We need a Wi-Fi camera and baby monitor for children's rooms, shaped like a toy robot, with a clock in its face. Parents watch and talk from their phones. The child gets a robot on the bedside shelf whose arms and body can be posed by hand and stay where they're put. A big retail chain will take 60,000 a year and reopens the price every year, so this is a cheap product. Cost matters at every step, assembly included.

The camera has to look nearly all round: 355 degrees side to side, end to end within 18 seconds, and 45 degrees up and down, from 15 below level to 30 above. It must see in the dark, and the clock must be readable from 3 m. With its arms down and its head straight and level, it should stand in a space 120 mm wide and 90 mm deep, plugs and leads not counted, and it mustn't be taller than 225 mm wherever it looks. Aim for 350 g without the adapter. It lives indoors and runs from a 5 V, 2 A plug-in adapter with a micro-USB lead, drawing 5 W at most. It also needs an ordinary RJ45 network socket, and it takes a microSD card.

Children will handle it. It should survive a hand pressing on the middle of the head with 100 N, a 20 N push sideways at the top of the head with the feet held, and a 15 N pull at the end of an arm. Somebody will also force it past its ends of travel: allow 1 N m on the head's left-right turn and 2 N m on the body's twist.

# The design

**1. The child's hand sets the strength.** The motors only move a light head. The hand loads are far larger. With the head looking up, its top is about 201 mm above the shelf and 105 mm above the torso. The 20 N side push therefore bends the neck's root with 20 × 0.105 = 2.1 N m. Looking down, the middle of the head's top lies 29 mm from the neck post, so the 100 N press gives 2.9 N m.

**2. Electronics in the head, sockets in the torso.** With the main board in the torso, the lines of the image sensor, clock, sound and night lamps would all cross two moving joints. With the sockets in the head, the power and network leads would drag on it as it turns. So the main, clock and infrared boards ride in the head and a small port board sits in the torso's back. Thirteen thin wires in a 3.4 mm sleeve join them through the hollow neck. A slip ring would cost more and isn't needed, since 355° isn't endless rotation. The harness twists half a turn each way. Its lower plugs are at most 6 × 2.8 mm, 6.6 mm corner to corner, and pass the 7.4 mm bore one by one.

**3. The pan motor stands beside its axis.** A motor on the axis would block the harness. A small 5 V geared stepper drives a 42-tooth wheel through a 17-tooth pinion, module 0.8, on 23.6 mm centres.
- Speed: 60 / 2.47 = 24°/s, so 355° takes 14.6 s.
- Torque: 0.025 × 2.47 × 0.9 = 0.056 N m. A 200 g head (estimated) on the thrust washer needs about 2 N × 0.2 × 0.0165 m = 0.007 N m. The harness's stiffness comes on top and must be measured.

The turntable runs in a greased sleeve on an acetal washer, so the motor carries no weight.

**4. A solid stop that still allows 355°.** One 20° lug against one 20° rib would leave only 320°. Instead the thrust washer has a 162.5° wing. The turntable's lug picks up the wing, and the wing then meets a rib in the torso. Each contact adds 177.5° of travel. At 1 N m the lug presses with 1 / 0.020 = 50 N on about 2.8 mm², or 18 MPa. The motor finds its zero here, so no sensor is needed.

**5. The head pivots low and climbs a fixed sector.** A pivot at mid-height would balance better, but it lies about 43 mm above the underside. The neck's opening would then have to allow 43 × (tan 30° + tan 15°) = 36 mm of travel, against 10 mm for a pivot 12 mm up. The low pivot wins, and the motor pays for it. With the centre of mass taken 31 mm above the axis, looking 30° up needs 0.2 × 9.81 × 0.031 × 0.5 = 0.030 N m. A second stepper of the same type, at 3:1, gives 0.025 × 3 × 0.9 = 0.068 N m at 20°/s.

The head hangs on two 7 mm trunnions in acetal bushes. Looking up, a 100 N press lands 36 mm behind them and forces the head onto its tilt stop, 15 mm from the axis, with 100 × 36 / 15 = 240 N. Together with the press, that puts about 150 N on each trunnion, 5 mm out, or some 22 MPa. The chassis and cheek that hold the bushes are glass-filled nylon.

**6. The neck has to be slim.** It must pass a 13 mm slot in the head and still hold the harness. The post is 11 mm across with a bore of about 8 mm at its root, a section modulus of 95 mm³. The side push gives 2100 / 95 = 22 MPa. The press gives 31 MPa in bending and 2 MPa in compression. PC-ABS yields at about 50 MPa.

**7. Poses hold by springs.** A plain screwed joint loosens as plastic creeps. Waist and shoulders each get a wave washer that presses with 25 N. On the waist's ring that gives about 25 × 0.3 × 0.0186 = 0.14 N m, twice the pan motor's 0.067 N m peak, so the body stays still while the head turns. Two lugs limit the waist to 30° each way. At 2 N m each takes 2 / (2 × 0.0216) = 46 N. Coiled spring pins are both hinge and brake for the arms.

**8. One dark window makes the face.** Separate panes for clock and lens would mean more pieces to align. A single smoked polycarbonate window covers the display, and the lens looks through a hole in it. The digits are about 20 mm high, 23 minutes of arc at 3 m, where good eyes need about 5. Four infrared LEDs shine through the window and a black brow, both in infrared-passing grades. A foam ring keeps their light from the lens and the light sensor. Black double-sided film holds the window and masks the display's edge.

**9. Thin shells, moulded.** At 60,000 a year injection moulding suits nearly every plastic piece. Shells are white ABS, mostly 1.8 mm thick with 0.6° of draft. One sole fits both feet.

**Making**
- ABS: shells, face frame, floor, feet, soles, hip, shoulders, arms, keys and pan bracket. The head shell needs four slides for its grilles and slots.
- PC-ABS: neck and turntable. PC: window and brow. PA6-GF30: tilt chassis and cheek.
- Acetal: thrust washer, pinions, bushes and shoulder hubs. PA6: pan wheel.
- Die-cut: window film and foam ring.
- Circuit boards: four, in FR4.
- Bought: steppers, lens and holder, display, speaker, microphone, light sensor, antenna, key switches, connectors, harness, wave washers, a steel washer, spring pins, pads and 47 tapping screws in six sizes.

**Assembly**
1. Put washer and turntable into the torso shell and screw the pan wheel on from below.
2. Fit the shoulders and arms, then the pan motor on its bracket.
3. Put the antenna and speaker into the head shell. Thread the harness down the neck, build the tilt drive round the neck and screw it in.
4. Load the face frame with window, boards and camera, close the head with four screws from behind, then hook the brow on and stick it to the window.
5. Drop the harness through the turntable and screw the neck on from below.
6. Join floor, hip and port board, plug in the harness and pan motor, and close the torso.
7. Add feet, soles and pads. Test homing, picture, night view, sound, clock and network.

For service the face comes off after the brow, which must be peeled from the window, and four screws. The feet must come off before the torso opens. Leads across the seams have loops.

**Check against the brief**
- Pan 355° within 18 s: missed while an arm swung straight up blocks the head. With the arms out of its way, met by calculation, 14.6 s, if the twisted harness takes less than the 0.056 − 0.007 = 0.049 N m left for it. Tilt 45°: missed while an arm swung straight up stands behind a head that is turned sideways. Looking up, the head's back would reach 50 mm from the pan axis at the height of the arm's end, and the arm begins at 36 mm. With the arms out of its way, met by geometry. Looking up, the head's rear edge is estimated to clear the shoulders by only 1 mm, to be tested.
- Standing space: met, 107 × 79 mm without plugs and leads. Height: met, 201 mm at the worst tilt.
- Mass: missed. The estimate is about 400 g against 350 g. The shells must go from 1.8 to 1.5 mm, if they still bear the hand's loads; on an estimated 820 cm² of wall that saves 820 × 0.03 × 1.05 g/cm³ = 26 g. Will the buyer accept the other 24 g and the weight of the clutches named below?
- Clock at 3 m: met on digit size; brightness to be tested. Night view: to be tested.
- 5 W: to be tested. Motors 2.0 W, lamps 0.6 W, display 0.2 W and main board about 1.9 W make 4.7 W. Loud sound must wait while a motor runs.
- Micro-USB, RJ45 and microSD: met.
- Watching and talking by phone over Wi-Fi: not shown. Camera, microphone, speaker and antenna are drawn; the radio's reach and the sound both ways are to be tested.
- 100 N on the head: missed between the tilt stops, as no clutch protects the tilt gears. Looking 15° up, the press lands 19 mm behind the trunnions and turns the head with 100 × 0.019 = 1.9 N m, 23 times the tilt motor's peak of 0.081 N m. The neck itself, at 33 MPa: to be tested. On a corner of the head, with a lever of about 50 mm, the neck would reach yield; the brief asks only for a press on the middle.
- 20 N sideways: missed with the head turned to the side, as the push then tilts it against the same gears with 20 × 0.074 = 1.5 N m. Missed too with the head facing forward and up: the middle of its top then lies 32 mm behind the pan axis, and the push turns the head with 20 × 0.032 = 0.64 N m, about 10 times the pan motor's peak. Facing forward and down, it lies 22 mm before the axis, and 20 × 0.022 = 0.44 N m is a miss as well. All these cases need the clutches named below. Facing forward and level: to be tested. The torso rocks about 1° until the waist's spring is flat, and the waist screw then sees about 170 N.
- 15 N on an arm: to be tested.
- 1 N m on the head's turn: missed, as no clutch protects the gears while a hand forces the head round to its stop. The pan stop itself at 1 N m, and the waist stops at 2 N m: low stresses by calculation, to be tested.
- Poses that stay put: to be tested over time, as is the head holding its tilt with the coils off.
- Cost: not costed. Pieces, moulds and assembly must be priced before release, with the clutches.

Two faults remain. No clutch protects the motors' gears if a hand turns the head in mid-travel, and 1 N m is 15 times the pan motor's peak. Both drives need a slipping clutch, set above the motor's peak and below what the gears are measured to bear; it adds parts. Nothing senses a slip, so the head must home at every start and whenever the parents ask for it.

An arm swung straight up can also block the head, which then loses steps until it homes again. Each shoulder needs a stop against the torso that ends the swing short of the head, at an angle still to be worked out for every sideways lift of the arm, and that bears the 15 N pull at the arm's end, 15 × 0.0515 = 0.77 N m; the arms lose that pose.

The model below still has rigid drives, shoulders that swing all round and 1.8 mm shells. All three must change before release.

design.py (build123d, millimetres) builds the pieces and their assembly, and ends with product, the parts list, where each made piece names the folder of its shop programs. Part 1 of 3:

FILE: design.py
"""Robot-shaped pan-tilt network camera with a clock face. Its left side is +x, and it looks toward -y."""
import math
from functools import cache

from build123d import *


TILT, SWING, LIFT = 30, 53, 68

# Ranges
WAIST_RANGE, PAN_RANGE, TILT_RANGE, LIFT_RANGE = 60, 355, 45, 120  # the shoulders have no stop, and swing all round

# Mouldings
WALL, DRAFT, EDGE = 1.8, 0.6, 2.5
SLOPE = math.tan(math.radians(DRAFT))
FIT, PLAY = 0.1, 0.25  # a side where mouldings nest; on the diameter where they turn
LIP, LIP_H, TRAY_H, RIB = 1.2, 2, 3, 1.4
LEAD_IN = 0.3
GATE_FLAT = 0.5  # on an edge that lies in a recess, it keeps the gate's stub off the wall

# Tapping screws: size, pilot, clearance hole, boss, well for the head
SMALL = dict(d=2.2, pilot=1.7, clear=2.4, boss=4.6, well=4.7)
LARGE = dict(d=2.6, pilot=2.05, clear=2.9, boss=5.4, well=5.4)
HEAVY = dict(d=2.9, pilot=2.3)
SHORT, LONG, LONGEST = 6.5, 8, 10
TOWER_WALL = 1.3

# Friction pivots of waist and shoulders, each with a wave washer that stands 1.08 free and presses with 25 N
JOURNAL, WAVE_D, WAVE_BORE, WAVE_T, WAVE_GAP, WAVES = 8, 14, 8.2, 0.15, 0.6, 3
WASHER_D, WASHER_BORE, WASHER_T = 16, 4.3, 1.2

# Feet
FOOT_W, FOOT_D, FOOT_H, FOOT_X, FOOT_R = 37.5, 72.5, 31, 21.5, 3.2
SOLE_Z = 0.4
FOOT_SEAM = SOLE_Z + TRAY_H
TOE_SLOTS, TOE_SLOT = [(-7.5, -28), (-4.5, -28)], (6, 1.3)
PAD_D, PAD_T, PADS = 10, 1.5, [(10.5, -28), (10.5, 28)]
HIP_PITCH, HIP_BOSS_Z = 13, 21.5
HIP_SCREWS = [(x * HIP_PITCH, y * HIP_PITCH) for x in (1, -1) for y in (1, -1)]
HIP_D, HIP_T, HIP_WEB, HIP_RING = 46, 2, 2.7, 19.5
WAIST_LUG, WAIST_LUG_H = 12, 2.6  # degrees wide, and high

# Torso
TORSO_W, TORSO_D, TORSO_Z, TORSO_TOP, TORSO_R = 70.5, 60.5, 34, 96, 3.4
TORSO_SEAM = TORSO_Z + TRAY_H
WAIST_TOP, FLOOR_RIB_TOP = TORSO_Z + 3.9, TORSO_Z + 6.5
TORSO_SCREWS, TORSO_BOSS_Z = [(x * 28.9, y) for x in (1, -1) for y in (-21.5, 14)], 80
PANEL_W, PANEL_T, PANEL_TOP, PANEL_RIB_X, PANEL_LAP = 51, 2.2, 61, 8, 2.4  # port panel in the back

# Pan axis
TABLE_D, TABLE_GAP, DISH_D, DISH = 48.4, 0.3, 18, 0.4
TABLE_UNDER = TORSO_TOP - WALL
THRUST_T, THRUST_D = 1.6, 37
RECESS_Z = TABLE_UNDER - THRUST_T
HUB_D = 28.8
STOP_R, STOP_LUG, STOP_H = 21.4, 20, 1.3  # the lugs are so many degrees wide
MODULE, PRESSURE, BACKLASH, DEDENDUM = 0.8, 20, 0.2, 1.4  # the dedendum in modules, deep as moulded teeth have it
PINION_TEETH, WHEEL_TEETH, SECTOR_TEETH = 17, 42, 51
PINION_W, PINION_HUB, PINION_HUB_D, KEEPER_GAP = 4, 3, 8, 0.4
WHEEL_TOP, WHEEL_W, WHEEL_SEAT, SPIGOT_D, SPIGOT_BORE = 82, 5, 0.8, 17, 14
WHEEL_SCREWS = [(11.5, 0), (-11.5, 0)]
WHEEL_GATE, WHEEL_GATE_D = (0, -10.2), 2  # a pad on the web for the sprue, whose stub stands free inside the turntable's hub
PAN_CENTRES, PAN_ANGLE = MODULE * (PINION_TEETH + WHEEL_TEETH) / 2, -126
BRACKET_TOP, BRACKET_R, BRACKET_ANGLES = 75, 22, (40, 160, 280)

# Geared stepper 24BYJ48
CAN_D, CAN_H, CAN_OFFSET = 24, 19, 7
EAR_PITCH, EAR_W, EAR_T, EAR_HOLE = 31, 6, 0.8, 3
COLLAR_D, COLLAR_H = 9, 1.5
SHAFT_D, SHAFT_L, FLATS, FLATS_FROM = 5, 10, 3, 4
COVER_W, COVER_OUT = 14, 15
MOTOR_TORQUE, MOTOR_PEAK, MOTOR_SPEED, MESH_EFFICIENCY = 0.025, 0.03, 60, 0.9  # N m at speed behind its driver, N m from rest, degrees a second
MESH = FLATS_FROM + PINION_HUB + PINION_W / 2  # from the motor's face to the middle of its pinion
PAN_MOTOR_Z = WHEEL_TOP - WHEEL_W / 2 - MESH

# Neck
NECK_D, NECK_Y, NECK_BORE, NECK_TOP = 11, 7, 7.4, 122.2
NECK_KEY_D, NECK_Z, NECK_SEAT, NECK_SCREWS, NECK_CORE = 12.4, 87, 3, [(3, -0.8), (-3, -0.8)], (0, -3.5)  # its foot passes the head's slot
TABLE_HOLE_Y, TABLE_HOLE_D = 6, 8.6  # the harness' way from the neck to the wheel's spigot
OUTLET_Z, OUTLET_W = 118.5, 4.4  # the harness leaves by this notch in the post's left side, away from the gears
PIVOT_Y, PIVOT_Z = -4.2, 119
KNUCKLE_D, KNUCKLE_W, TRUNNION_D, TRUNNION_W, TRUNNION_BORE = 10, 11.6, 7, 30, 3.6
BRIDGE_W, BRIDGE_LOW, BRIDGE_POCKET = 10, -8, (0.7, 118, 2, 7.4)  # the bridge's foot below the tilt axis; its pocket's y, z, width and height
SECTOR_T, SECTOR_COUNT, SECTOR_STEP = 3, 9, 360 / SECTOR_TEETH
SECTOR_FROM = 90 - TILT - 1.5 * SECTOR_STEP
SECTOR_TO = SECTOR_FROM + SECTOR_COUNT * SECTOR_STEP
MESH_RELIEF = 0.15  # the head's weight takes 0.1 of it, in the play of the trunnions
TILT_CENTRES = MODULE * (PINION_TEETH + SECTOR_TEETH) / 2 + MESH_RELIEF

# Head: x, y and z are measured with the head level, from a line HEAD_SHIFT behind the tilt axis
HEAD_SHIFT = 2  # lifts the chin clear of the shoulders when the head looks down
FACE_Y, FACE_Z, FACE_R = -39.7, 31, 430
SEAM_Y, BACK_Y, HEAD_EDGE = -32.7, 35.6, 3
SIDE_R, ARCH_R = 230, 400
# Sections: half width, bottom, top, lower and upper corner radius
FRAME = (49.6, -12, 73.8, 15.2, 15.2)
FRAME_ROOM = (47.7, -10.1, 70.2, 13.3, 14)
SHELL = {SEAM_Y: (49.4, -11.8, 71.7, 15.5, 18), -10: (49.1, -11.3, 70, 15.3, 16.3), 13: (48.8, -9.7, 68.2, 14, 14.6), BACK_Y: (48.5, -3.6, 66.5, 10, 12.9)}
WINDOW, WINDOW_Z, WINDOW_T = (44.4, -7, 69.4, 8.5, 8.5), 8, 1.5
TAPE_T, TAPE_OPENING = 0.2, (71.2, 22.2)
BROW_W, BROW_Z, BROW_T, BROW_R = 68, 46.5, 1.2, 5
CROWN_T, CROWN_END = 2, 24
HOOK_X, HOOK_W, HOOK_T, HOOK_TOE = 22, 8, 1.5, 3  # two hooks hold the crown's rear edge down
BAND_Z, BAND_PITCH, DIMPLE, DIMPLE_DEPTH = 6.4, (3, 1.6), (2, 1), 0.6
BAND_ROWS = [(1.5, 43.5), (0, 42), (1.5, 43.5), (0, 42), (1.5, 40.5), (18, 39), (19.5, 37.5), (21, 36), (22.5, 31.5)]  # first and last x of each half row
GRILLE_Y, GRILLE_Z, GRILLE_PITCH, GRILLE_COLUMNS, GRILLE_ROWS = -6.3, 16.2, (3.3, 2.3), 14, 13
GRILLE_WIDE, GRILLE_NARROW, GRILLE_TALL, GRILLE_LOW, GRILLE_OPEN, GRILLE_DEPTH = 2.2, 1.3, 1.6, 1.1, range(4, 10), 0.8
SLOT_W, SLOT_FRONT, SLOT_BACK, SLOT_LIP, SLOT_GROOVE = 13, 0.6, 30, 1.4, (0.8, 0.4)
HEAD_SCREWS, HEAD_POST_Y, SPIGOT = [(37.5, 54), (-37.5, 54), (35, 6), (-35, 6)], -13, 1
CARD_Z, CARD_SLOT, CARD_DISH = 39, (1.5, 11.6), (14, 0.9)  # for a microSD card, 11 x 1, with a dish for the fingertip
CARD_OFFSET = 0.4  # a Hirose DM3AT socket takes the card so far below its middle, beside its ejector
CARD_RIBS = (3.5, -3.5)  # behind the slot, they turn a card that is put in askew into the socket

# Tilt chassis, measured from the tilt axis
CHEEK_X, CHEEK_T = 7, 2
BUSH_D, BUSH_L, BUSH_FLANGE, BUSH_FLANGE_T, BUSH_PRESS, BUSH_PLAY, BUSH_BOSS_R = 9.8, 8, 12, 1, 0.1, 0.2, 7
SPACER_D, STOP_SPACER_R, REAR_SPACER = 5.6, 15, (21, 14)
BACKPLATE_Y, BACKPLATE_T, BACKPLATE_HALF, BACKPLATE_Z, FLANGE, UPPER_FLANGE_Z = 27.5, 2.4, 20, (4.8, 45.2), (5.5, 2.2), 37.5
CHASSIS_SCREWS = [(x * 16, z) for x in (1, -1) for z in (10, 42)]

# Camera, clock and sound
LENS_Z, LENS_D, LENS_NOSE, LENS_L, LENS_GLASS = 49.5, 14, 5.5, 18.5, 7
LENS_THREAD, LENS_PITCH = 12, 0.5  # M12 x 0.5 board lens mount
HOLDER_W, HOLDER_H, HOLDER_BARREL, HOLDER_PITCH = 16, 7, 12.5, 20
SENSOR_Z, SENSOR_D = 61, 3.4
SENSOR, SLEEVE = (3, 5.6), (4.6, 6)  # the light sensor and its black sleeve, across and long
SIGHT_PLAY = 0.4  # a side, round what stands on a board and enters the face
DISPLAY_Z, DISPLAY = 28, (72, 25.4, 8)  # 0.8 inch four-digit LED display
DIGIT_X, DIGIT, SEGMENT_W, DIGIT_LEAN, COLON = (-27.5, -10.5, 10.5, 27.5), (10.5, 19), 1.8, 8, 4.3
NOON = ["bc", "abdeg", "abcdef", "abcdef"]
LED_X, LED_Z, LED_WINDOW = (13.5, 19), 51.5, (11, 6)
FOAM_D, FOAM_LOBE, FOAM_T, FOAM_GAP, FOAM_Z = 21, 11.4, 3, 2.1, 44
MIC_AT, MIC_D, MIC_H, MIC_BOOT, MIC_Y = (-24, 1.6), 6, 2.7, 7.6, -36
SPEAKER_AT, SPEAKER_BOX, SPEAKER_RIM, GASKET_T = (GRILLE_Y, 16.6), (20, 40, 5), 3, 1.5  # high, long and thick
SPEAKER_WALL, SPEAKER_LEAN, SPEAKER_TURN, SQUEEZE = 46.9, 3.2, 0.7, 0.25  # its foam gasket is squeezed by so much in the middle, and by 39% where the wall bows in
CRADLE_L, CRADLE_HOOK, CRADLE_GUIDE = 6, (38.2, 4), 42.8  # its grip on each end; the hooks' inner x and half pitch, and the guides' inner x
ANTENNA_Z, ANTENNA = 56, (40, 8, 0.3)

# Boards. In the head a board's x and -y are the head's x and z, and its top side faces backward.
BOARD_T = 1.6
MAIN_Y, CLOCK_Y, INFRARED_Y, PORT_Z = -18, -29.2, -32.3, 43
MAIN_OUTLINE = [(13, 24), (13, 12), (38.8, 12), (38.8, 27.8), (45, 27.8), (45, 49), (31.5, 49), (31.5, 63.5),
                (-31.5, 63.5), (-31.5, 47.4), (-46.4, 47.4), (-46.4, 29), (-45, 12), (-13, 12), (-13, 24)]  # notched for the speaker, and led out to the card's slot
MAIN_SCREWS = [(41.5, 31.2), (-41.5, 27.5), (27, 60), (-27, 60)]
HOLDER_SCREWS = [(HOLDER_PITCH / 2, LENS_Z), (-HOLDER_PITCH / 2, LENS_Z)]
CLOCK_OUTLINE = [(30, 5), (30, 13), (37, 13), (37, 34.8), (43.4, 34.8), (43.4, 41.4)]  # half, like the next two
CLOCK_SCREWS = [(side * x, z) for x, z in ((25, 11.5), (40.2, 38.1)) for side in (1, -1)]
INFRARED_OUTLINE = [(7.6, LENS_Z + 7.6), (7.6, 43), (30, 43), (30, 56), (15, 56), (15, 65.5)]
INFRARED_SCREWS = [(26.5, 50), (-26.5, 50)]
PORT_OUTLINE, PORT_SCREWS = [(24.3, -1), (24.3, 27.7)], [(20.5, 2.8), (-20.5, 2.8), (-0.4, 19)]
# JST series: pitch, how much wider the socket is than its plug, the socket's depth and height
SERIES = {"ZH": (1.5, 0, 3.8, 4.7), "SH": (1, 1, 2.9, 4.3)}
PLUG_H, WIRE_D = 2, 0.8
# Sockets: board, series and ways, place. The harness' lower plugs are small enough to drop through the neck; the two for power are wired alike.
SOCKETS = {"power 1": ("port", ("SH", 2), (1.1, 2.2)), "power 2": ("port", ("SH", 2), (7, 2.2)), "network": ("port", ("SH", 4), (13.9, 2.2)), "steps and keys": ("port", ("SH", 5), (-6.3, 2.2)),
           "pan": ("port", ("ZH", 5), (-14, 13)), "harness": ("main", ("ZH", 13), (26, 17)), "tilt": ("main", ("ZH", 5), (-21, 17)),
           "clock out": ("main", ("ZH", 4), (-35, 17)), "infrared out": ("main", ("ZH", 4), (16, 59)), "filter": ("main", ("ZH", 2), (-17, 59)), "speaker": ("main", ("ZH", 2), (38, 38.6)),
           "microphone": ("main", ("ZH", 2), (-33, 25)), "clock in": ("clock", ("ZH", 4), (-15, 9)), "infrared in": ("infrared", ("ZH", 4), (16, 47.5))}
NETWORK_X, NETWORK, NETWORK_Y = 14, (16, 21.3, 13.5), 29.5  # RJ45 8P8C jack; its mouth is 11.9 x 6.9
NETWORK_PEGS, NETWORK_LUGS = (11.4, 10.95, 3.25), (15.5, 14, 1.6)  # pitch, distance behind the mouth, hole
USB, USB_Y, USB_PLUG = (7.5, 5, 2.6), 28.4, (11.2, 9)  # micro-USB B receptacle; its mouth is 6.9 x 1.85, and the plug's body 10.6 x 8.5 at most
KEY_X, KEY_Y, KEY_H, KEY_STEM, KEY_D, KEY_L, KEY_TRAVEL = (-19.2, -9.5), 26, 4, (3.5, 3.3), 5.6, 4, 0.3
CARD_X, CARD_SOCKET = -45.9, (16, 13.9, 1.7)
RADIO_AT = (34, 45.5)  # the antenna's U.FL socket
# The harness has 13 wires AWG 28 with thin FEP insulation, which pack to 2.8, in a braided sleeve
HARNESS_WIRE, HARNESS_D = 0.65, 3.4
# A slit post in the torso and one in the head pinch the sleeve by a tenth, so that no plug takes its twist
HOLD_D, HOLD_SLIT, HOLD_DEPTH = 7, 3, 5
TORSO_HOLD, TORSO_HOLD_ANGLE, HEAD_HOLD = (12.4, -10, 60.3), -45, (26.5, 20, 24)

# Shoulders and arms
SHOULDER_X, SHOULDER_Z = 35.5, 86
SHOULDER_L, SHOULDER_W, SHOULDER_LOW, SHOULDER_TOP, SHOULDER_R, SHOULDER_EDGE = 15, 18, -5.5, 7.5, 11, 1
HINGE_X, HINGE_Z = 10, -2.5
PIN_D, PIN_L, PIN_GRIP, PIN_WALL, PIN_END = 2, 16, 0.06, 0.25, -7.4  # the pin's spring is the hinge's friction; it is driven to the floor of its hole
TONGUE_R, TONGUE_W = 4.5, 9.2
HUB_FLANGE, HUB_KEY, HUB_KEY_L, HUB_PAD = 2, (6.2, 4.6), 1.5, 13
HUB_SEAT = 3.4  # the screw's head lies this far into the shoulder
ARM_IN, ARM_T, ARM_W, ARM_ROOT, ARM_L, ARM_TIP_R, ARM_EDGE, ARM_WALL = -9.5, 17.5, 24.4, 8.5, 40.5, 10, 2, 1.5
ARM_SEAM = ARM_IN + 2.2
GRIP_DOT, GRIP_DEPTH, GRIP_PITCH, GRIP_ROWS, GRIP_COLUMNS, GRIP_AT = 1.1, 0.3, (2.2, 1.9), 10, 5, (-4.8, -23)

UP = (Align.CENTER, Align.CENTER, Align.MIN)
DOWN = (Align.CENTER, Align.CENTER, Align.MAX)
CUT = Mode.SUBTRACT
FAR = 200


def polar(r, degrees):
    return r * math.cos(math.radians(degrees)), r * math.sin(math.radians(degrees))


def across(y):
    """The plane through y on which a sketch's x and y are x and z; it looks forward."""
    return Plane.XZ.offset(-y)


PAN_SHAFT = polar(PAN_CENTRES, PAN_ANGLE)
PAN_EARS = [(PAN_SHAFT[0] + side * EAR_PITCH / 2, PAN_SHAFT[1] + CAN_OFFSET) for side in (1, -1)]
TILT_EARS = [(CAN_OFFSET, TILT_CENTRES + side * EAR_PITCH / 2) for side in (1, -1)]
BRACKET_SCREWS = [polar(BRACKET_R, a) for a in BRACKET_ANGLES]
SPACERS = [polar(STOP_SPACER_R, SECTOR_TO + TILT + 0.5 + math.degrees(math.asin(SPACER_D / 2 / STOP_SPACER_R))), REAR_SPACER]
SHOULDER_WALL = TORSO_W / 2 - WALL - (SHOULDER_Z - TORSO_SEAM) * SLOPE  # the torso's inside at the swing axis
HUB_FACE = SHOULDER_WALL - WAVE_GAP - SHOULDER_X
CROWN_FALL = (SHELL[SEAM_Y][2] - SHELL[BACK_Y][2]) / (BACK_Y - SEAM_Y)
CARD_Y, CARD_MOUTH_Z = MAIN_Y + BOARD_T + 0.95, CARD_Z - CARD_OFFSET  # the middle of the socket's mouth
SPEAKER_SEAT = Pos(SPEAKER_WALL, *SPEAKER_AT) * Rot(0, SPEAKER_LEAN, SPEAKER_TURN) * Rot(0, 90, 0) * Pos(0, 0, -GASKET_T * (1 - SQUEEZE))
PORT_TOP = PORT_Z + BOARD_T
PINION_END = FLATS_FROM + PINION_HUB + PINION_W


# Features that many pieces share
def rod(start, end, d, d_end=None):
    way = Vector(end) - Vector(start)
    plane = Plane(start, z_dir=way)
    return Solid.make_cone(d / 2, d_end / 2, way.length, plane) if d_end else Solid.make_cylinder(d / 2, way.length, plane)


def taper(root, tip, d):
    """A drafted round, d across at its tip."""
    return rod(root, tip, d + 2 * SLOPE * (Vector(tip) - Vector(root)).length, d)


def post(root, tip, d, mode=Mode.ADD):
    add(taper(root, tip, d), mode=mode)


def bore(mouth, end, d, lead_in=LEAD_IN):
    add(rod(mouth, end, d), mode=CUT)
    if lead_in:
        add(rod(mouth, Vector(mouth) + (Vector(end) - Vector(mouth)).normalized() * lead_in, d + 2 * lead_in, d), mode=CUT)


def pilot(mouth, end, screw):
    """The drafted hole that a tapping screw forms its thread in."""
    d, depth = screw["pilot"] + 0.05, Vector(end) - Vector(mouth)
    return rod(mouth, end, d, d - 2 * SLOPE * depth.length) + rod(mouth, Vector(mouth) + depth.normalized() * (LEAD_IN + 0.1), d + 2 * LEAD_IN, d - 0.2)


def boss(root, tip, screw):
    """A boss for a tapping screw, cored down to the wall that it stands on."""
    post(root, tip, screw["boss"])
    add(pilot(tip, root, screw), mode=CUT)


def well(outside, tip, screw):
    """The room for a screw's head and its driver in a tower."""
    return taper(outside, Vector(tip) - (Vector(tip) - Vector(outside)).normalized() * WALL, screw["well"])


def tower(outside, tip, screw):
    """A hollow tower that carries a screw from the outside to its boss."""
    post(Vector(outside) + (Vector(tip) - Vector(outside)).normalized(), tip, screw["well"] + 2 * TOWER_WALL)
    add(well(outside, tip, screw), mode=CUT)
    bore(tip, outside, screw["clear"], 0)


def harness_hold(root, at, along):
    """A hollow post whose slit takes the harness at a point, in the direction along."""
    up = (Vector(at) - Vector(root)).normalized()
    tip = Vector(at) + up * (HOLD_DEPTH - HARNESS_D / 2)
    with BuildPart() as hold:
        post(root, tip, HOLD_D)
        post(tip, root, HOLD_D - 2 * TOWER_WALL - 0.4, CUT)
        add(block(Plane(tip, x_dir=along, z_dir=-up), 2 * HOLD_D, HOLD_SLIT + FIT, 0.5, HOLD_DEPTH, 0.8), mode=CUT)
    return hold.part


def block(plane, w, d, r, height, edge=0):
    """A drafted box with round corners that stands on the plane."""
    with BuildPart() as part:
        with BuildSketch(plane):
            RectangleRounded(w, d, r)
        extrude(amount=height, taper=DRAFT)
        if edge:
            fillet(part.faces().sort_by(Axis(plane.origin, plane.z_dir))[-1].edges(), edge)
    return part.part


def upward(z, x=0, y=0):
    return Plane((x, y, z), x_dir=(1, 0, 0), z_dir=(0, 0, 1))


def downward(z, x=0, y=0):
    return Plane((x, y, z), x_dir=(1, 0, 0), z_dir=(0, 0, -1))


def outward(x, z=0):
    """The plane through x on which a sketch's x and y are y and z."""
    return Plane((x, 0, z), x_dir=(0, 1, 0), z_dir=(1, 0, 0))


def hull(circles):
    """The outline that a band takes round circles (x, y, r), which are given counter-clockwise."""
    normals = []
    for (x0, y0, r0), (x1, y1, r1) in zip(circles, circles[1:] + circles[:1]):
        normals.append(math.degrees(math.atan2(y1 - y0, x1 - x0) - math.acos((r0 - r1) / math.hypot(x1 - x0, y1 - y0))))
    arcs = []
    for k, (x, y, r) in enumerate(circles):
        turn = (normals[k] - normals[k - 1]) % 360
        arcs.append([Vector(x, y) + polar(r, normals[k - 1] + f * turn) for f in (0, 0.5, 1)])
    return Face(Wire([edge for k, arc in enumerate(arcs) for edge in (Edge.make_line(arcs[k - 1][2], arc[0]), Edge.make_three_point_arc(*arc))]))


def fan(r0, r1, middle, width):
    """The part of a ring that spans width degrees."""
    inner, outer = ([polar(r, middle + f * width / 2) for f in (-1, 0, 1)] for r in (r0, r1))
    return Face(Wire([Edge.make_line(inner[0], outer[0]), Edge.make_three_point_arc(*outer), Edge.make_line(outer[2], inner[2]), Edge.make_three_point_arc(*inner[::-1])]))


def gear(teeth, phase=0):
    """An involute spur gear's outline, with a tooth at the angle phase."""
    pitch = MODULE * teeth / 2
    base, tip, root = pitch * math.cos(math.radians(PRESSURE)), pitch + MODULE, pitch - DEDENDUM * MODULE
    involute = lambda r: math.tan(math.acos(base / r)) - math.acos(base / r)
    half = lambda r: math.degrees((math.pi * MODULE - BACKLASH) / (4 * pitch) + involute(pitch) - involute(max(r, base)))
    foot, step, edges = max(base, root), 360 / teeth, []
    for k in range(teeth):
        middle = phase + k * step
        flank = lambda r, side: polar(r, middle + side * half(r))
        for side in (-1, 1):
            edges.append(Edge.make_three_point_arc(*(flank(r, side) for r in (foot, pitch, tip))))
            if foot > root:
                edges.append(Edge.make_line(flank(root, side), flank(foot, side)))
        edges.append(Edge.make_three_point_arc(flank(tip, -1), polar(tip, middle), flank(tip, 1)))
        edges.append(Edge.make_three_point_arc(flank(root, 1), polar(root, middle + step / 2), polar(root, middle + step - half(root))))
    face = Face(Wire(edges))
    return face if face.normal_at().Z > 0 else -face


def flatted(d, flats):
    with BuildSketch() as sketch:
        Circle(d / 2)
        Rectangle(2 * d, flats, mode=Mode.INTERSECT)
    return sketch.sketch


# Feet
def foot_skin():
    return block(upward(FOOT_SEAM), FOOT_W, FOOT_D, FOOT_R, FOOT_H - FOOT_SEAM, EDGE)


SOLE_SCREWS = [(x - FOOT_X, y) for x, y in HIP_SCREWS[:2]]


@cache
def make_left_foot():
    with BuildPart() as foot:
        add(foot_skin())
        add(block(upward(FOOT_SEAM), FOOT_W - 2 * WALL, FOOT_D - 2 * WALL, FOOT_R - WALL, FOOT_H - WALL - FOOT_SEAM, EDGE - WALL), mode=CUT)
        with BuildSketch(upward(FOOT_H)):
            with Locations(*TOE_SLOTS):
                SlotOverall(*TOE_SLOT, rotation=90)
            with Locations(*SOLE_SCREWS):
                Circle(LARGE["boss"] / 2 + 2 * FIT)  # the hip's bosses locate the foot
        extrude(amount=-WALL, mode=CUT)
    return foot.part


def make_right_foot():
    with BuildPart() as foot:
        add(mirror(make_left_foot(), Plane.YZ, mode=Mode.PRIVATE))
    return foot.part


def make_sole():
    rim = WALL + FIT
    with BuildPart() as sole:
        add(block(downward(FOOT_SEAM), FOOT_W, FOOT_D, FOOT_R, TRAY_H, EDGE))
        add(block(upward(FOOT_SEAM), FOOT_W - 2 * rim, FOOT_D - 2 * rim, FOOT_R - WALL, LIP_H, LEAD_IN))
        add(block(downward(FOOT_SEAM + LIP_H), FOOT_W - 2 * (rim + LIP), FOOT_D - 2 * (rim + LIP), 1, TRAY_H + LIP_H - WALL, 0.6), mode=CUT)
        for x, y in PADS:
            post((x, y, PAD_T), (x, y, PAD_T + WALL), PAD_D + 3)
            bore((x, y, SOLE_Z), (x, y, PAD_T), PAD_D + 0.4, 0)
        for x, y in SOLE_SCREWS:
            tower((x, y, SOLE_Z), (x, y, HIP_BOSS_Z), LARGE)
    return sole.part


def make_hip():
    top, web = FOOT_H + HIP_T, FOOT_H + HIP_WEB
    with BuildPart() as hip:
        with BuildSketch(upward(FOOT_H)):
            Circle(HIP_D / 2)
            for middle in (90, -90):  # the lugs under the torso end the waist's twist in these notches
                add(fan(HIP_RING + 0.3, HIP_D, middle, WAIST_RANGE + WAIST_LUG), mode=CUT)
        extrude(amount=HIP_T)
        add(rod((0, 0, top), (0, 0, TORSO_Z), 2 * HIP_RING))  # the torso rides on this ring
        bore((0, 0, TORSO_Z), (0, 0, web), 2 * (HIP_RING - WALL), 0)
        post((0, 0, web), (0, 0, WAIST_TOP + WAVE_GAP), JOURNAL - 0.05)
        chamfer(hip.edges().group_by(Axis.Z)[-1], LEAD_IN)
        add(pilot((0, 0, WAIST_TOP + WAVE_GAP), (0, 0, FOOT_H), HEAVY), mode=CUT)
        for x, y in HIP_SCREWS:
            boss((x, y, FOOT_H), (x, y, HIP_BOSS_Z), LARGE)
    return hip.part


# Torso
def torso_skin():
    return block(upward(TORSO_SEAM), TORSO_W, TORSO_D, TORSO_R, TORSO_TOP - TORSO_SEAM, EDGE)


def table_recess():
    """The room of the turntable and of its hub."""
    with BuildPart() as room:
        post((0, 0, TORSO_TOP), (0, 0, RECESS_Z), TABLE_D + 2 * TABLE_GAP)
        post((0, 0, RECESS_Z), (0, 0, WHEEL_TOP + 2 * FIT), HUB_D + PLAY)
        add(rod((0, 0, RECESS_Z), (0, 0, RECESS_Z - 0.6), HUB_D + 1.4, HUB_D))
    return room.part


def shoulder_hole(side):
    return rod((side * (SHOULDER_WALL - 1), 0, SHOULDER_Z), (side * SHOULDER_X, 0, SHOULDER_Z), JOURNAL + PLAY)


def panel_notch():
    """Takes the floor's port panel."""
    return block(upward(TORSO_SEAM, y=TORSO_D / 2), PANEL_W + 2 * FIT, 8, 1, PANEL_TOP + FIT - TORSO_SEAM)


def make_torso_shell():
    ceiling, under = TORSO_TOP - WALL, RECESS_Z - WALL
    with BuildPart() as shell:
        add(torso_skin())
        add(block(upward(TORSO_SEAM), TORSO_W - 2 * WALL, TORSO_D - 2 * WALL, TORSO_R - WALL, ceiling - TORSO_SEAM, EDGE - WALL), mode=CUT)
        post((0, 0, ceiling), (0, 0, under), TABLE_D + 2 * (TABLE_GAP + LIP))
        post((0, 0, under), (0, 0, WHEEL_TOP + 2 * FIT), HUB_D + PLAY + 2 * WALL)  # greased sleeve of the pan axis
        add(table_recess(), mode=CUT)
        extrude(upward(RECESS_Z) * fan(STOP_R + 0.2, TABLE_D / 2 + 1, 90, STOP_LUG), STOP_H)  # pan stop
        keeper = polar(PAN_CENTRES - PINION_HUB_D / 2, PAN_ANGLE)
        post((*keeper, under), (*keeper, PAN_MOTOR_Z + PINION_END + KEEPER_GAP), 2.4)  # keeps the pinion on its shaft
        for x, y in BRACKET_SCREWS:
            boss((x, y, under), (x, y, BRACKET_TOP), SMALL)
        for x, y in TORSO_SCREWS:
            boss((x, y, ceiling), (x, y, TORSO_BOSS_Z), SMALL)
        for side in (1, -1):
            add(rod((side * (SHOULDER_WALL + 1), 0, SHOULDER_Z), (side * SHOULDER_X, 0, SHOULDER_Z), HUB_PAD))  # the shoulder's thrust face
            add(shoulder_hole(side), mode=CUT)
            for y in (1, -1):  # a rib each side of the hub
                add(block(downward(ceiling + 0.5, side * (SHOULDER_WALL - 0.9), y * (WAVE_D / 2 + 1.3)), 3.4, RIB + 0.2, 0.2, ceiling - BRACKET_TOP - 2))
        add(panel_notch(), mode=CUT)
        for side in (1, -1):  # these ribs back the port panel
            back, low = TORSO_D / 2 - PANEL_T, PANEL_TOP - PANEL_LAP
            add(block(downward(ceiling, side * PANEL_RIB_X, back - 0.9), RIB + 0.5, 3.2, 0.2, ceiling - PANEL_TOP - FIT))
            add(block(downward(PANEL_TOP + FIT, side * PANEL_RIB_X, back - 1), LIP, 2.2, 0.2, PANEL_TOP + FIT - low))
    return shell.part


def port_holes():
    """The panel's openings for the RJ45 plug, the micro-USB plug and the two keys."""
    inside = TORSO_D / 2 - PANEL_T - 0.2
    with BuildPart() as holes:
        with BuildSketch(across(inside)):
            with Locations((NETWORK_X, PORT_TOP + NETWORK[2] / 2)):
                RectangleRounded(NETWORK[0] + 0.6, NETWORK[2] + 0.6, 0.5)
            with Locations((0, PORT_TOP + USB[2] / 2)):
                RectangleRounded(USB[0] + 0.8, USB[2] + 0.8, 0.8)
            with Locations(*[(x, PORT_TOP + KEY_H) for x in KEY_X]):
                Circle(KEY_D / 2 + 2 * FIT)
        extrude(amount=-5)
        with BuildSketch(across(USB_Y + 0.9)):
            with Locations((-USB_PLUG[0] / 2, PORT_TOP + USB[2] / 2)):  # this recess runs on into the jack's opening
                RectangleRounded(USB_PLUG[0] + 3, USB_PLUG[1], 1.5, align=(Align.MIN, Align.CENTER))
        extrude(amount=-3)
    return holes.part


def make_torso_floor():
    rim, inside = WALL + FIT, TORSO_Z + WALL
    with BuildPart() as floor:
        add(block(downward(TORSO_SEAM), TORSO_W, TORSO_D, TORSO_R, TRAY_H, EDGE))
        add(block(upward(TORSO_SEAM), TORSO_W - 2 * rim, TORSO_D - 2 * rim, TORSO_R - WALL, LIP_H, LEAD_IN))
        add(block(downward(TORSO_SEAM + LIP_H), TORSO_W - 2 * (rim + LIP), TORSO_D - 2 * (rim + LIP), 1, TRAY_H + LIP_H - WALL, 0.6), mode=CUT)
        with BuildSketch(upward(TORSO_SEAM, y=(TORSO_D - PANEL_T) / 2)):
            Rectangle(PANEL_W, PANEL_T)
        extrude(amount=PANEL_TOP - TORSO_SEAM, taper=DRAFT)
        add(port_holes(), mode=CUT)
        cup = WASHER_D / 2 + 0.3
        ends = [*TORSO_SCREWS, *[(side * (TORSO_W / 2 - rim - LIP / 2), 0) for side in (1, -1)], *[(0, side * (TORSO_D / 2 - rim - LIP / 2)) for side in (1, -1)]]
        for end in map(Vector, ends):  # ribs carry the waist's load out to the towers and the rim
            add(block(Plane(end / 2 + (0, 0, inside), x_dir=end, z_dir=(0, 0, 1)), end.length, WALL, 0.2, FLOOR_RIB_TOP - inside))
        post((0, 0, inside), (0, 0, FLOOR_RIB_TOP), 2 * (cup + WALL))
        bore((0, 0, FLOOR_RIB_TOP), (0, 0, WAIST_TOP), 2 * cup)  # centres the washer
        bore((0, 0, TORSO_Z), (0, 0, WAIST_TOP), JOURNAL + PLAY)
        for middle in (90, -90):  # waist stops
            extrude(upward(TORSO_Z - WAIST_LUG_H) * fan(HIP_RING + 0.7, HIP_D / 2, middle, WAIST_LUG), WAIST_LUG_H, dir=(0, 0, 1))
        add(harness_hold((*TORSO_HOLD[:2], inside), TORSO_HOLD, polar(1, TORSO_HOLD_ANGLE)))
        for x, y in PORT_SCREWS:
            boss((x, y, inside), (x, y, PORT_Z), SMALL)
        for x, y in TORSO_SCREWS:
            tower((x, y, TORSO_Z), (x, y, TORSO_BOSS_Z), SMALL)
    return floor.part


def make_key():
    """A loose cap on a switch's stem, trapped by its flange behind the panel.."""
    with BuildPart() as key:
        Cylinder(KEY_D / 2 + 0.8, 1, align=UP)
        post((0, 0, 1), (0, 0, KEY_L), KEY_D)
        fillet(key.edges().group_by(Axis.Z)[-1], 0.6)
        bore((0, 0, 0), (0, 0, KEY_STEM[1] - 0.8), KEY_STEM[0] + 2 * FIT)
    return key.part


# Pan axis
def neck_key(more=0):
    """The neck's foot, which keys it to the turntable."""
    return hull([(0, 0, NECK_KEY_D / 2 + more), (0, NECK_Y, NECK_D / 2 + FIT + more)])


def neck_socket():
    with BuildPart() as socket:
        extrude(upward(TORSO_TOP) * neck_key(FIT + 0.05), NECK_Z - TORSO_TOP, taper=DRAFT)
        post((0, 0, TORSO_TOP), (0, 0, TORSO_TOP - DISH), DISH_D)
    return socket.part


def make_turntable():
    end, under = WHEEL_TOP - WHEEL_SEAT, NECK_Z - NECK_SEAT
    with BuildPart() as table:
        with BuildSketch(upward(TABLE_UNDER)):
            Circle(TABLE_D / 2)
        extrude(amount=WALL)
        split(bisect_by=across(TABLE_D / 2 - GATE_FLAT))  # the gate's flat, under the back of the head
        fillet(table.edges().group_by(Axis.Z)[-1], 0.4)
        post((0, 0, TABLE_UNDER), (0, 0, end), HUB_D)
        chamfer(table.edges().group_by(Axis.Z)[0], LEAD_IN)
        post((0, 0, end), (0, 0, TABLE_UNDER), HUB_D - 2 * WALL - 0.2, CUT)
        extrude(upward(TABLE_UNDER) * neck_key(WALL + FIT), under - TABLE_UNDER, taper=DRAFT)
        for y, turn, length in ((NECK_Y, 0, HUB_D - 5.5), (0, 0, HUB_D - 2), (0, 90, HUB_D - 2)):  # ribs brace the socket in the hub
            add(block(downward(TABLE_UNDER, 0, y).rotated((0, 0, turn)), length, RIB, 0.2, TABLE_UNDER - under))
        add(neck_socket(), mode=CUT)
        for x, y in NECK_SCREWS:
            bore((x, y, under), (x, y, NECK_Z), LARGE["clear"], 0)
        bore((0, TABLE_HOLE_Y, NECK_Z), (0, TABLE_HOLE_Y, under), TABLE_HOLE_D)
        for x, y in WHEEL_SCREWS:
            add(block(downward(TABLE_UNDER, math.copysign(HUB_D / 2 - 2.2, x), y), 2.6, SMALL["boss"] + 0.5, 0.3, TABLE_UNDER - end))  # ties the boss to the hub
            boss((x, y, TABLE_UNDER), (x, y, end), SMALL)
        extrude(upward(TABLE_UNDER) * fan(THRUST_D / 2 + 0.4, STOP_R - 0.2, 90, STOP_LUG), -STOP_H)  # stop lug
    return table.part


def make_thrust_washer():
    """Carries the head. The turntable's lug turns it by its wing through half of the pan range, until the wing meets the torso's stop.."""
    with BuildPart() as washer:
        with BuildSketch():
            Circle(THRUST_D / 2)
            add(fan(THRUST_D / 2 - 1, TABLE_D / 2 - 0.3, -90, 360 - PAN_RANGE / 2 - STOP_LUG))
        extrude(amount=THRUST_T - FIT)  # drawn with its end play above it, though the turntable rests on it
        bore((0, 0, THRUST_T - FIT), (0, 0, 0), HUB_D + 0.8)
    return washer.part


def make_pan_wheel():
    """Screwed under the turntable's hub, it also keeps the turntable in its sleeve. The harness runs through its spigot.."""
    seat, low = WHEEL_TOP - WHEEL_SEAT, WHEEL_TOP - WHEEL_W
    with BuildPart() as wheel:
        extrude(upward(low) * gear(WHEEL_TEETH, PAN_ANGLE), WHEEL_W)
        bore((0, 0, WHEEL_TOP), (0, 0, seat), HUB_D + FIT, 0)
        post((0, 0, low), (0, 0, seat - WALL), HUB_D - 1, CUT)
        post((0, 0, seat - WALL), (0, 0, BRACKET_TOP - WALL - 0.5), SPIGOT_D)
        chamfer(wheel.edges().group_by(Axis.Z)[0], LEAD_IN)
        post((0, 0, BRACKET_TOP - WALL - 0.5), (0, 0, seat), SPIGOT_BORE, CUT)
        for x, y in WHEEL_SCREWS:
            bore((x, y, seat), (x, y, seat - WALL), SMALL["clear"], 0)
        post((*WHEEL_GATE, seat), (*WHEEL_GATE, WHEEL_TOP), WHEEL_GATE_D)
    return wheel.part


def make_pinion():
    """Driven by the flats of a stepper's shaft, and kept there by a peg over its face."""
    with BuildPart() as pinion:
        post((0, 0, FLATS_FROM + PINION_HUB), (0, 0, FLATS_FROM), PINION_HUB_D)
        extrude(upward(FLATS_FROM + PINION_HUB) * gear(PINION_TEETH, 180), PINION_W)
        extrude(upward(FLATS_FROM) * flatted(SHAFT_D - 0.04, FLATS - 0.04), PINION_HUB + PINION_W, mode=CUT)
        add(rod((0, 0, FLATS_FROM), (0, 0, FLATS_FROM + 1), SHAFT_D + 0.4, FLATS - 0.2), mode=CUT)
    return pinion.part


def make_pan_bracket():
    """Carries the pan motor and the wheel's lower bearing at their centre distance.."""
    under, rim = BRACKET_TOP - WALL, SMALL["boss"] / 2 + 1.2
    with BuildPart() as bracket:
        a, b, c = BRACKET_SCREWS
        extrude(upward(under) * hull([(*a, rim), (*b, rim), (*PAN_EARS[1], 3), (*PAN_SHAFT, 7), (*c, rim)]), WALL)
        post((*PAN_SHAFT, under), (*PAN_SHAFT, PAN_MOTOR_Z), COLLAR_D + 3.2)
        bore((*PAN_SHAFT, PAN_MOTOR_Z), (*PAN_SHAFT, BRACKET_TOP), COLLAR_D + FIT)
        bore((0, 0, BRACKET_TOP), (0, 0, under), SPIGOT_D + PLAY)
        for x, y in PAN_EARS:
            post((x, y, under), (x, y, PAN_MOTOR_Z), LARGE["boss"])
            post((x, y, BRACKET_TOP), (x, y, BRACKET_TOP + 1.5), LARGE["boss"])
            add(pilot((x, y, PAN_MOTOR_Z), (x, y, BRACKET_TOP + 1.5), LARGE), mode=CUT)
        for x, y in BRACKET_SCREWS:
            bore((x, y, under), (x, y, BRACKET_TOP), SMALL["clear"], 0)
    return bracket.part


# Neck and tilt axis
def neck_bore():
    return taper((0, NECK_Y, NECK_Z), (0, NECK_Y, NECK_TOP), NECK_BORE)


def make_neck():
    """The hollow post, with the trunnions and the toothed sector that the head climbs on."""
    tip = MODULE * (SECTOR_TEETH / 2 + 1)
    middle, span = (SECTOR_FROM + SECTOR_TO) / 2, SECTOR_TO - SECTOR_FROM
    web = Plane((0, PIVOT_Y, PIVOT_Z), x_dir=(0, 1, 0), z_dir=(1, 0, 0))
    with BuildPart() as neck:
        extrude(upward(NECK_Z) * neck_key(), TORSO_TOP - DISH - NECK_Z)
        chamfer(neck.edges().group_by(Axis.Z)[0], LEAD_IN)
        with BuildSketch(upward(TORSO_TOP - DISH, y=NECK_Y)):
            Circle(NECK_D / 2)
        extrude(amount=NECK_TOP - TORSO_TOP + DISH)
        fillet(neck.edges().group_by(Axis.Z)[-1], 1)
        with BuildSketch(web):
            add(gear(SECTOR_TEETH, 90 - TILT))
            add(fan(1, tip + 1, middle, span), mode=Mode.INTERSECT)
            root, front = NECK_Y - PIVOT_Y, NECK_Y - PIVOT_Y - NECK_BORE / 2 - 0.3
            Polygon((0, 0), (front, 0), (front, front * math.tan(math.radians(SECTOR_FROM)) + 1), align=None)  # braces the sector on the post
        extrude(amount=SECTOR_T / 2, both=True)
        with BuildSketch(web):  # the bridge from the post to the knuckle
            Polygon((0, 0.2 - KNUCKLE_D / 2), (root, BRIDGE_LOW), (root, NECK_TOP - PIVOT_Z - 1), (front, NECK_TOP - PIVOT_Z + 1.2), (0, KNUCKLE_D / 2 - 0.2), align=None)
        extrude(amount=BRIDGE_W / 2, both=True, taper=DRAFT)
        with BuildSketch(upward(PIVOT_Z, y=PIVOT_Y)):  # knuckle and trunnions
            end, journal, flank = TRUNNION_W / 2, TRUNNION_D / 2, KNUCKLE_W / 2
            half = [(end, 0), (end, journal - 0.4), (end - 0.4, journal + 0.4 * SLOPE), (flank, journal + (end - flank) * SLOPE), (flank, KNUCKLE_D / 2)]
            Polygon(*half, (0, KNUCKLE_D / 2 + flank * SLOPE), *[(-x, r) for x, r in half[::-1]], align=None)
        revolve(axis=Axis((0, PIVOT_Y, PIVOT_Z), (1, 0, 0)))
        for side in (1, -1):
            post((side * end, PIVOT_Y, PIVOT_Z), (side * 0.8, PIVOT_Y, PIVOT_Z), TRUNNION_BORE, CUT)
            pocket = Plane((side * (flank + FIT), *BRIDGE_POCKET[:2]), x_dir=(0, 1, 0), z_dir=(-side, 0, 0))
            add(block(pocket, *BRIDGE_POCKET[2:], 0.8, flank - 1), mode=CUT)  # cores the bridge out
        add(neck_bore(), mode=CUT)
        extrude(outward(0) * hull([(NECK_Y, OUTLET_Z, OUTLET_W / 2), (NECK_Y, NECK_TOP + OUTLET_W, OUTLET_W / 2)]), NECK_D, taper=-DRAFT, mode=CUT)
        for x, y in NECK_SCREWS:
            add(pilot((x, y, NECK_Z), (x, y, TORSO_TOP - DISH - 1), LARGE), mode=CUT)
        post((*NECK_CORE, NECK_Z), (*NECK_CORE, TORSO_TOP - DISH - WALL), 2.2, CUT)  # cores the foot out
    return neck.part


def make_tilt_bush():
    """Pressed into its seat up to its flange, so that only the trunnion has play.."""
    with BuildPart() as bush:
        Cylinder(BUSH_FLANGE / 2, BUSH_FLANGE_T, align=DOWN)
        Cylinder((BUSH_D + BUSH_PRESS) / 2, BUSH_L, align=UP)
        chamfer(bush.edges().group_by(Axis.Z)[-1], LEAD_IN)
        post((0, 0, -BUSH_FLANGE_T), (0, 0, BUSH_L), TRUNNION_D + BUSH_PLAY, CUT)
        chamfer(bush.faces().sort_by(Axis.Z)[0].inner_wires()[0].edges(), LEAD_IN)
    return bush.part


def bush_seat(side):
    post((side * (CHEEK_X + CHEEK_T), 0, 0), (side * (CHEEK_X + BUSH_L), 0, 0), BUSH_D + 3)
    bore((side * CHEEK_X, 0, 0), (side * (CHEEK_X + BUSH_L), 0, 0), BUSH_D)


def backplate_face(x):
    """Where the drafted front of the chassis' backplate lies under a screw's head."""
    return BACKPLATE_Y - BACKPLATE_T + (abs(x + CHEEK_X + CHEEK_T / 2) - CHEEK_T / 2 - 2) * SLOPE


def backplate_holes():
    return [rod((x, BACKPLATE_Y - BACKPLATE_T, z), (x, BACKPLATE_Y, z), LARGE["clear"]) for x, z in CHASSIS_SCREWS]


def backplate_section(x, less):
    """A plate with two flanges, drafted on all faces but its back."""
    (low, high), (depth, t) = BACKPLATE_Z, FLANGE
    with BuildSketch(outward(x)) as channel:
        with Locations((BACKPLATE_Y, (low + high) / 2)):
            Rectangle(BACKPLATE_T - less, high - low - 2 * less, align=(Align.MAX, Align.CENTER))
        with Locations((BACKPLATE_Y, low + t / 2), (BACKPLATE_Y, UPPER_FLANGE_Z)):
            Rectangle(depth - less, t - 2 * less, align=(Align.MAX, Align.CENTER))
    return channel.sketch


def make_tilt_chassis():
    """Carries the tilt motor and one pivot."""
    inner, outer = -CHEEK_X, -CHEEK_X - CHEEK_T
    low, high = BACKPLATE_Z
    with BuildPart() as chassis:
        corners = [(0, 0, BUSH_BOSS_R), (BACKPLATE_Y - 3, low - 0.5, 3), (BACKPLATE_Y - 1, high - 0.5, 1), (*TILT_EARS[0], 4.2), (0, TILT_CENTRES, 7), (*SPACERS[0], 3.5)]
        extrude(outward(outer) * hull(corners), CHEEK_T)
        for root, end in ((inner, BACKPLATE_HALF), (outer, -BACKPLATE_HALF)):
            loft([backplate_section(root, 0), backplate_section(end, abs(end - root) * SLOPE)], ruled=True)
        add(backplate_holes(), mode=CUT)
        bush_seat(-1)
        bore((outer, 0, TILT_CENTRES), (inner, 0, TILT_CENTRES), COLLAR_D + FIT)
        for y, z in TILT_EARS:
            post((inner, y, z), (-SECTOR_T / 2 - 1, y, z), LARGE["boss"])
            add(pilot((outer, y, z), (-SECTOR_T / 2 - 1, y, z), LARGE), mode=CUT)
        with BuildSketch(outward(inner)):  # ties the rear spacer to the backplate
            with Locations(REAR_SPACER):
                Rectangle(BACKPLATE_Y - BACKPLATE_T / 2 - REAR_SPACER[0], BACKPLATE_T, align=(Align.MIN, Align.CENTER))
        extrude(amount=2 * CHEEK_X - 0.5, taper=DRAFT)
        for y, z in SPACERS:
            post((inner, y, z), (CHEEK_X + 0.5, y, z), SPACER_D - 0.2)
            add(pilot((CHEEK_X + 0.5, y, z), (inner, y, z), LARGE), mode=CUT)
    return chassis.part


def make_tilt_cheek():
    """Carries the other pivot, and the peg that keeps the pinion on its shaft.."""
    with BuildPart() as cheek:
        keeper = (-PINION_HUB_D / 2, TILT_CENTRES)
        for corners in ([(0, 0, BUSH_BOSS_R), (*SPACERS[1], 3.9), (*SPACERS[0], 3.9)], [(-2, 5, 5), (*keeper, 2.2)]):
            extrude(outward(CHEEK_X) * hull(corners), CHEEK_T)
        swing = [(*polar(NECK_Y - PIVOT_Y + out, TILT + 6 - turn), HARNESS_D / 2 + 1.4) for out, turn in ((0, TILT_RANGE + 10), (2.4, TILT_RANGE / 2), (0, 0))]
        extrude(outward(CHEEK_X) * hull(swing), CHEEK_T, mode=CUT)  # the harness swings in this notch as the head tilts
        post((CHEEK_X, *keeper), (PINION_END - MESH + KEEPER_GAP, *keeper), 2.4)
        bush_seat(1)
        for y, z in SPACERS:
            bore((CHEEK_X, y, z), (CHEEK_X + 0.5, y, z), SPACER_D - FIT, 0)
            bore((CHEEK_X, y, z), (CHEEK_X + CHEEK_T, y, z), LARGE["clear"], 0)
    return cheek.part


# Head
def section(y, sizes, inset=0):
    """The head's outline at y: four bowed sides and four round corners."""
    half, low, top, r_low, r_top = (v + way * inset for v, way in zip(sizes, (-1, 1, -1, -1, -1)))
    side, arch, middle = SIDE_R - inset, ARCH_R - inset, (low + top) / 2

    def corner(z, way, r):
        a, b = Vector(half - side, middle), Vector(0, z - way * arch)
        d, u = (b - a).length, (b - a).normalized()
        along = ((side - r) ** 2 - (arch - r) ** 2 + d * d) / (2 * d)
        centre = a + u * along + Vector(-u.Y, u.X) * way * math.sqrt((side - r) ** 2 - along ** 2)
        p, q = (centre - a).normalized(), (centre - b).normalized()
        return [centre + p * r, centre + (p + q).normalized() * r, centre + q * r]

    left = [Vector(0, low), *corner(low, -1, r_low)[::-1], Vector(half, middle), *corner(top, 1, r_top), Vector(0, top)]
    ring = [across(y).from_local_coords(p) for p in left[1:] + [Vector(-p.X, p.Y) for p in left[-2::-1]] + left[1:2]]
    return Face(Wire([Edge.make_three_point_arc(*ring[k:k + 3]) for k in range(0, 16, 2)]))


def behind_face(depth):
    """All that lies deeper than depth behind the bowed face."""
    return Solid.make_cylinder(FACE_R - depth, FAR, Plane((-FAR / 2, FACE_Y + FACE_R, FACE_Z), x_dir=(0, 1, 0), z_dir=(1, 0, 0)))


def face_y(z, depth=0):
    return FACE_Y + FACE_R - math.sqrt((FACE_R - depth) ** 2 - (z - FACE_Z) ** 2)


@cache
def shell_body(inset=0):
    """The head shell's outside, or the room that lies inset within it."""
    with BuildPart() as body:
        loft([section(y, sizes, inset) for y, sizes in SHELL.items()])
        if inset:
            split(bisect_by=across(BACK_Y - inset))
        fillet(body.faces().sort_by(Axis.Y)[-1].edges(), HEAD_EDGE - inset)
    return body.part

@cache
def grille(side):
    """Staggered rows of holes. The large ones in the middle go through, within the speaker's gasket; the rest are blind."""
    through, blind = [], []
    for row in range(GRILLE_ROWS):
        count = GRILLE_COLUMNS - row % 2
        for column in range(count):
            w = GRILLE_NARROW if column in (0, count - 1) else GRILLE_WIDE
            h = GRILLE_TALL if row in GRILLE_OPEN else GRILLE_LOW
            y, z = GRILLE_Y + (column - (count - 1) / 2) * GRILLE_PITCH[0], GRILLE_Z + (row - (GRILLE_ROWS - 1) / 2) * GRILLE_PITCH[1]
            inside = row in GRILLE_OPEN and abs(y - SPEAKER_AT[0]) < SPEAKER_BOX[1] / 2 - SPEAKER_RIM
            (through if inside else blind).append(Solid.make_box(8, w, h, Plane((side * 47.5 - 4, y - w / 2, z - h / 2))))
    return [*through, *(Compound(blind) - shell_body(GRILLE_DEPTH)).solids()]


def card_slot():
    """The slot in line with the card socket's mouth, and the dish round it.."""
    (d, depth), wall = CARD_DISH, -SHELL[-10][0] + 0.15
    r = (d * d / 4 + depth * depth) / (2 * depth)
    with BuildPart() as slot:
        with Locations((wall + depth - r, CARD_Y, CARD_MOUTH_Z)):
            Sphere(r, rotation=(0, 0, 180))
        with Locations((wall, CARD_Y, CARD_MOUTH_Z)):
            Box(2 * WALL + 1, *CARD_SLOT)
            Box(2 * WALL + 1, d + 2, d + 2, mode=Mode.INTERSECT)
    return slot.part


def hook_slots():
    """The brow's hooks drop through these, under its crown.."""
    length = HOOK_T + HOOK_TOE + 0.6
    return [block(downward(FRAME[2], side * HOOK_X, CROWN_END + FIT - length / 2), HOOK_W + 0.8, length + 0.1, 0.3, 10) for side in (1, -1)]


def speaker_cradle(end, root, outer):
    """Takes one end of the speaker, the rear (1) or the front (-1): two ribs hook behind it and press it on the wall, and one lies above and one below it.
    They stand on the wall at y = root, and reach out to x = outer.."""
    (high, long, thick), (y, z) = SPEAKER_BOX, SPEAKER_AT
    plane, reach = Plane((0, root, 0), x_dir=(1, 0, 0), z_dir=(0, -end, 0)), abs(root - y) - long / 2 + CRADLE_L
    ribs = [(inner, z + side * rise, t) for inner, rise, t in ((*CRADLE_HOOK, RIB), (CRADLE_GUIDE, high / 2 + 0.8, WALL)) for side in (1, -1)]
    with BuildPart() as cradle:
        for inner, level, t in ribs:
            add(block(plane.shift_origin(((inner + outer) / 2, root, level)), outer - inner, t + reach * SLOPE, 0.2, reach))
        rooms = []
        for along, more in ((-FIT, 0), (CRADLE_L - 2, FIT), (CRADLE_L + 1, 1)):  # the last stretch is the lead-in
            with BuildSketch(Plane(SPEAKER_SEAT * Pos(0, end * (long / 2 - along), 0) * Rot(90, 0, 0)), mode=Mode.PRIVATE) as room:
                Rectangle(high + 2 * FIT + min(2 * more, 0.6), 2 * (thick + more))
            rooms.append(room.sketch)
        loft(rooms, ruled=True, mode=CUT)
    return cradle.part


def slot_prism(more):
    with BuildPart() as prism:
        with BuildSketch(upward(-20, y=(SLOT_FRONT + SLOT_BACK) / 2)):
            SlotOverall(SLOT_BACK - SLOT_FRONT + 2 * more, SLOT_W + 2 * more, rotation=90)
        extrude(amount=17.5)
    return prism.part


@cache
def neck_slot():
    """The slot that the neck passes, and the groove round its lip. Its front end stops a head that is forced down past its range."""
    with BuildPart() as slot:
        add(slot_prism(SLOT_LIP + SLOT_GROOVE[0]))
        add(slot_prism(SLOT_LIP), mode=CUT)
        add(shell_body(SLOT_GROOVE[1]), mode=CUT)
        add(slot_prism(0))
    return slot.part


def head_wells():
    return [well((x, BACK_Y, z), (x, HEAD_POST_Y, z), LARGE) for x, z in HEAD_SCREWS]


@cache
def shell_room():
    """The room in the head shell, less the towers and bosses that stand in it.."""
    inside = BACK_Y - WALL
    with BuildPart() as room:
        add(shell_body(WALL))
        for x, z in HEAD_SCREWS:
            post((x, inside, z), (x, HEAD_POST_Y - SPIGOT, z), LARGE["well"] + 2 * TOWER_WALL, CUT)
            add(rod((x, HEAD_POST_Y - SPIGOT, z), (x, HEAD_POST_Y, z), LARGE["boss"] + 0.6, LARGE["boss"] + FIT))
            add(rod((x, HEAD_POST_Y, z), (x, HEAD_POST_Y + WALL, z), LARGE["clear"]))
        for x, z in CHASSIS_SCREWS:
            post((x, inside, z), (x, BACKPLATE_Y - HEAD_SHIFT, z), LARGE["boss"], CUT)
            add(pilot((x, BACKPLATE_Y - HEAD_SHIFT, z), (x, inside + 0.4, z), LARGE))
        add(harness_hold((HEAD_HOLD[0], inside, HEAD_HOLD[2]), HEAD_HOLD, (0, 0, 1)), mode=CUT)
        add(speaker_cradle(1, inside + 0.5, SHELL[SEAM_Y][0]), mode=CUT)
        for rise in CARD_RIBS:
            add(block(across(inside + 0.5).shift_origin((CARD_X - 1, inside + 0.5, CARD_MOUTH_Z + rise)), 4, 2, 0.2, inside + 0.4 - CARD_Y - CARD_SLOT[0] / 2 - FIT), mode=CUT)
    return room.part


def make_head_shell():
    with BuildPart() as shell:
        add(shell_body())
        add(shell_room(), mode=CUT)
        add(head_wells(), mode=CUT)
        add(neck_slot(), mode=CUT)
        add(grille(1) + grille(-1), mode=CUT)
        add([card_slot(), *hook_slots()], mode=CUT)
    return shell.part


def window_shape(more=0):
    with BuildPart() as shape:
        extrude(section(FACE_Y - 2, WINDOW, -more), 10, dir=(0, 1, 0))
        split(bisect_by=Plane.XY.offset(WINDOW_Z - more))
    return shape.part


def sight_hole(z, d, front, back):
    """A hole in the face between two depths; it widens toward the back, to lead in what enters it."""
    return rod((0, face_y(z, front) - 0.4, z), (0, face_y(z, back) + 0.4, z), d - 0.2, d + 0.8)


def keyhole(more):
    """One opening round the lens and the light sensor's sleeve."""
    with BuildSketch() as hole:
        for z, d in ((LENS_Z, LENS_D), (SENSOR_Z, SLEEVE[0])):
            with Locations((0, z)):
                Circle(d / 2 + more)
        with Locations((0, (LENS_Z + SENSOR_Z) / 2)):
            Rectangle(SENSOR[0], SENSOR_Z - LENS_Z)
    return hole.sketch


def led_windows():
    """The infrared LEDs shine through these, and on through window and brow.."""
    with BuildSketch() as windows:
        with Locations(*[(side * (sum(LED_X) / 2 + 0.6), LED_Z) for side in (1, -1)]):
            RectangleRounded(*LED_WINDOW, 1.5)
    return windows.sketch


def foam_outline(less=0):
    """Round the lens and the light sensor, and cut off above the display."""
    with BuildSketch() as outline:
        add(hull([(0, LENS_Z, FOAM_D / 2 - less), (0, SENSOR_Z, FOAM_LOBE / 2 - less)]))
        with Locations((0, FOAM_Z)):
            Rectangle(FAR, FAR, align=(Align.CENTER, Align.MAX), mode=CUT)
    return outline.sketch


def under_crown(rise, half=FAR / 4, fall=CROWN_FALL):
    """All that lies under the arch of the shell's top, raised by rise."""
    front = FACE_Y - 25
    top = SHELL[SEAM_Y][2] + rise + (SEAM_Y - front) * fall
    with BuildPart() as under:
        with BuildSketch(across(front)):
            with Locations((0, top - ARCH_R)):
                Circle(ARCH_R)
            with Locations((0, top)):
                Rectangle(2 * half, 120, mode=Mode.INTERSECT)
        extrude(amount=120, dir=(0, 1, -fall))
    return under.part
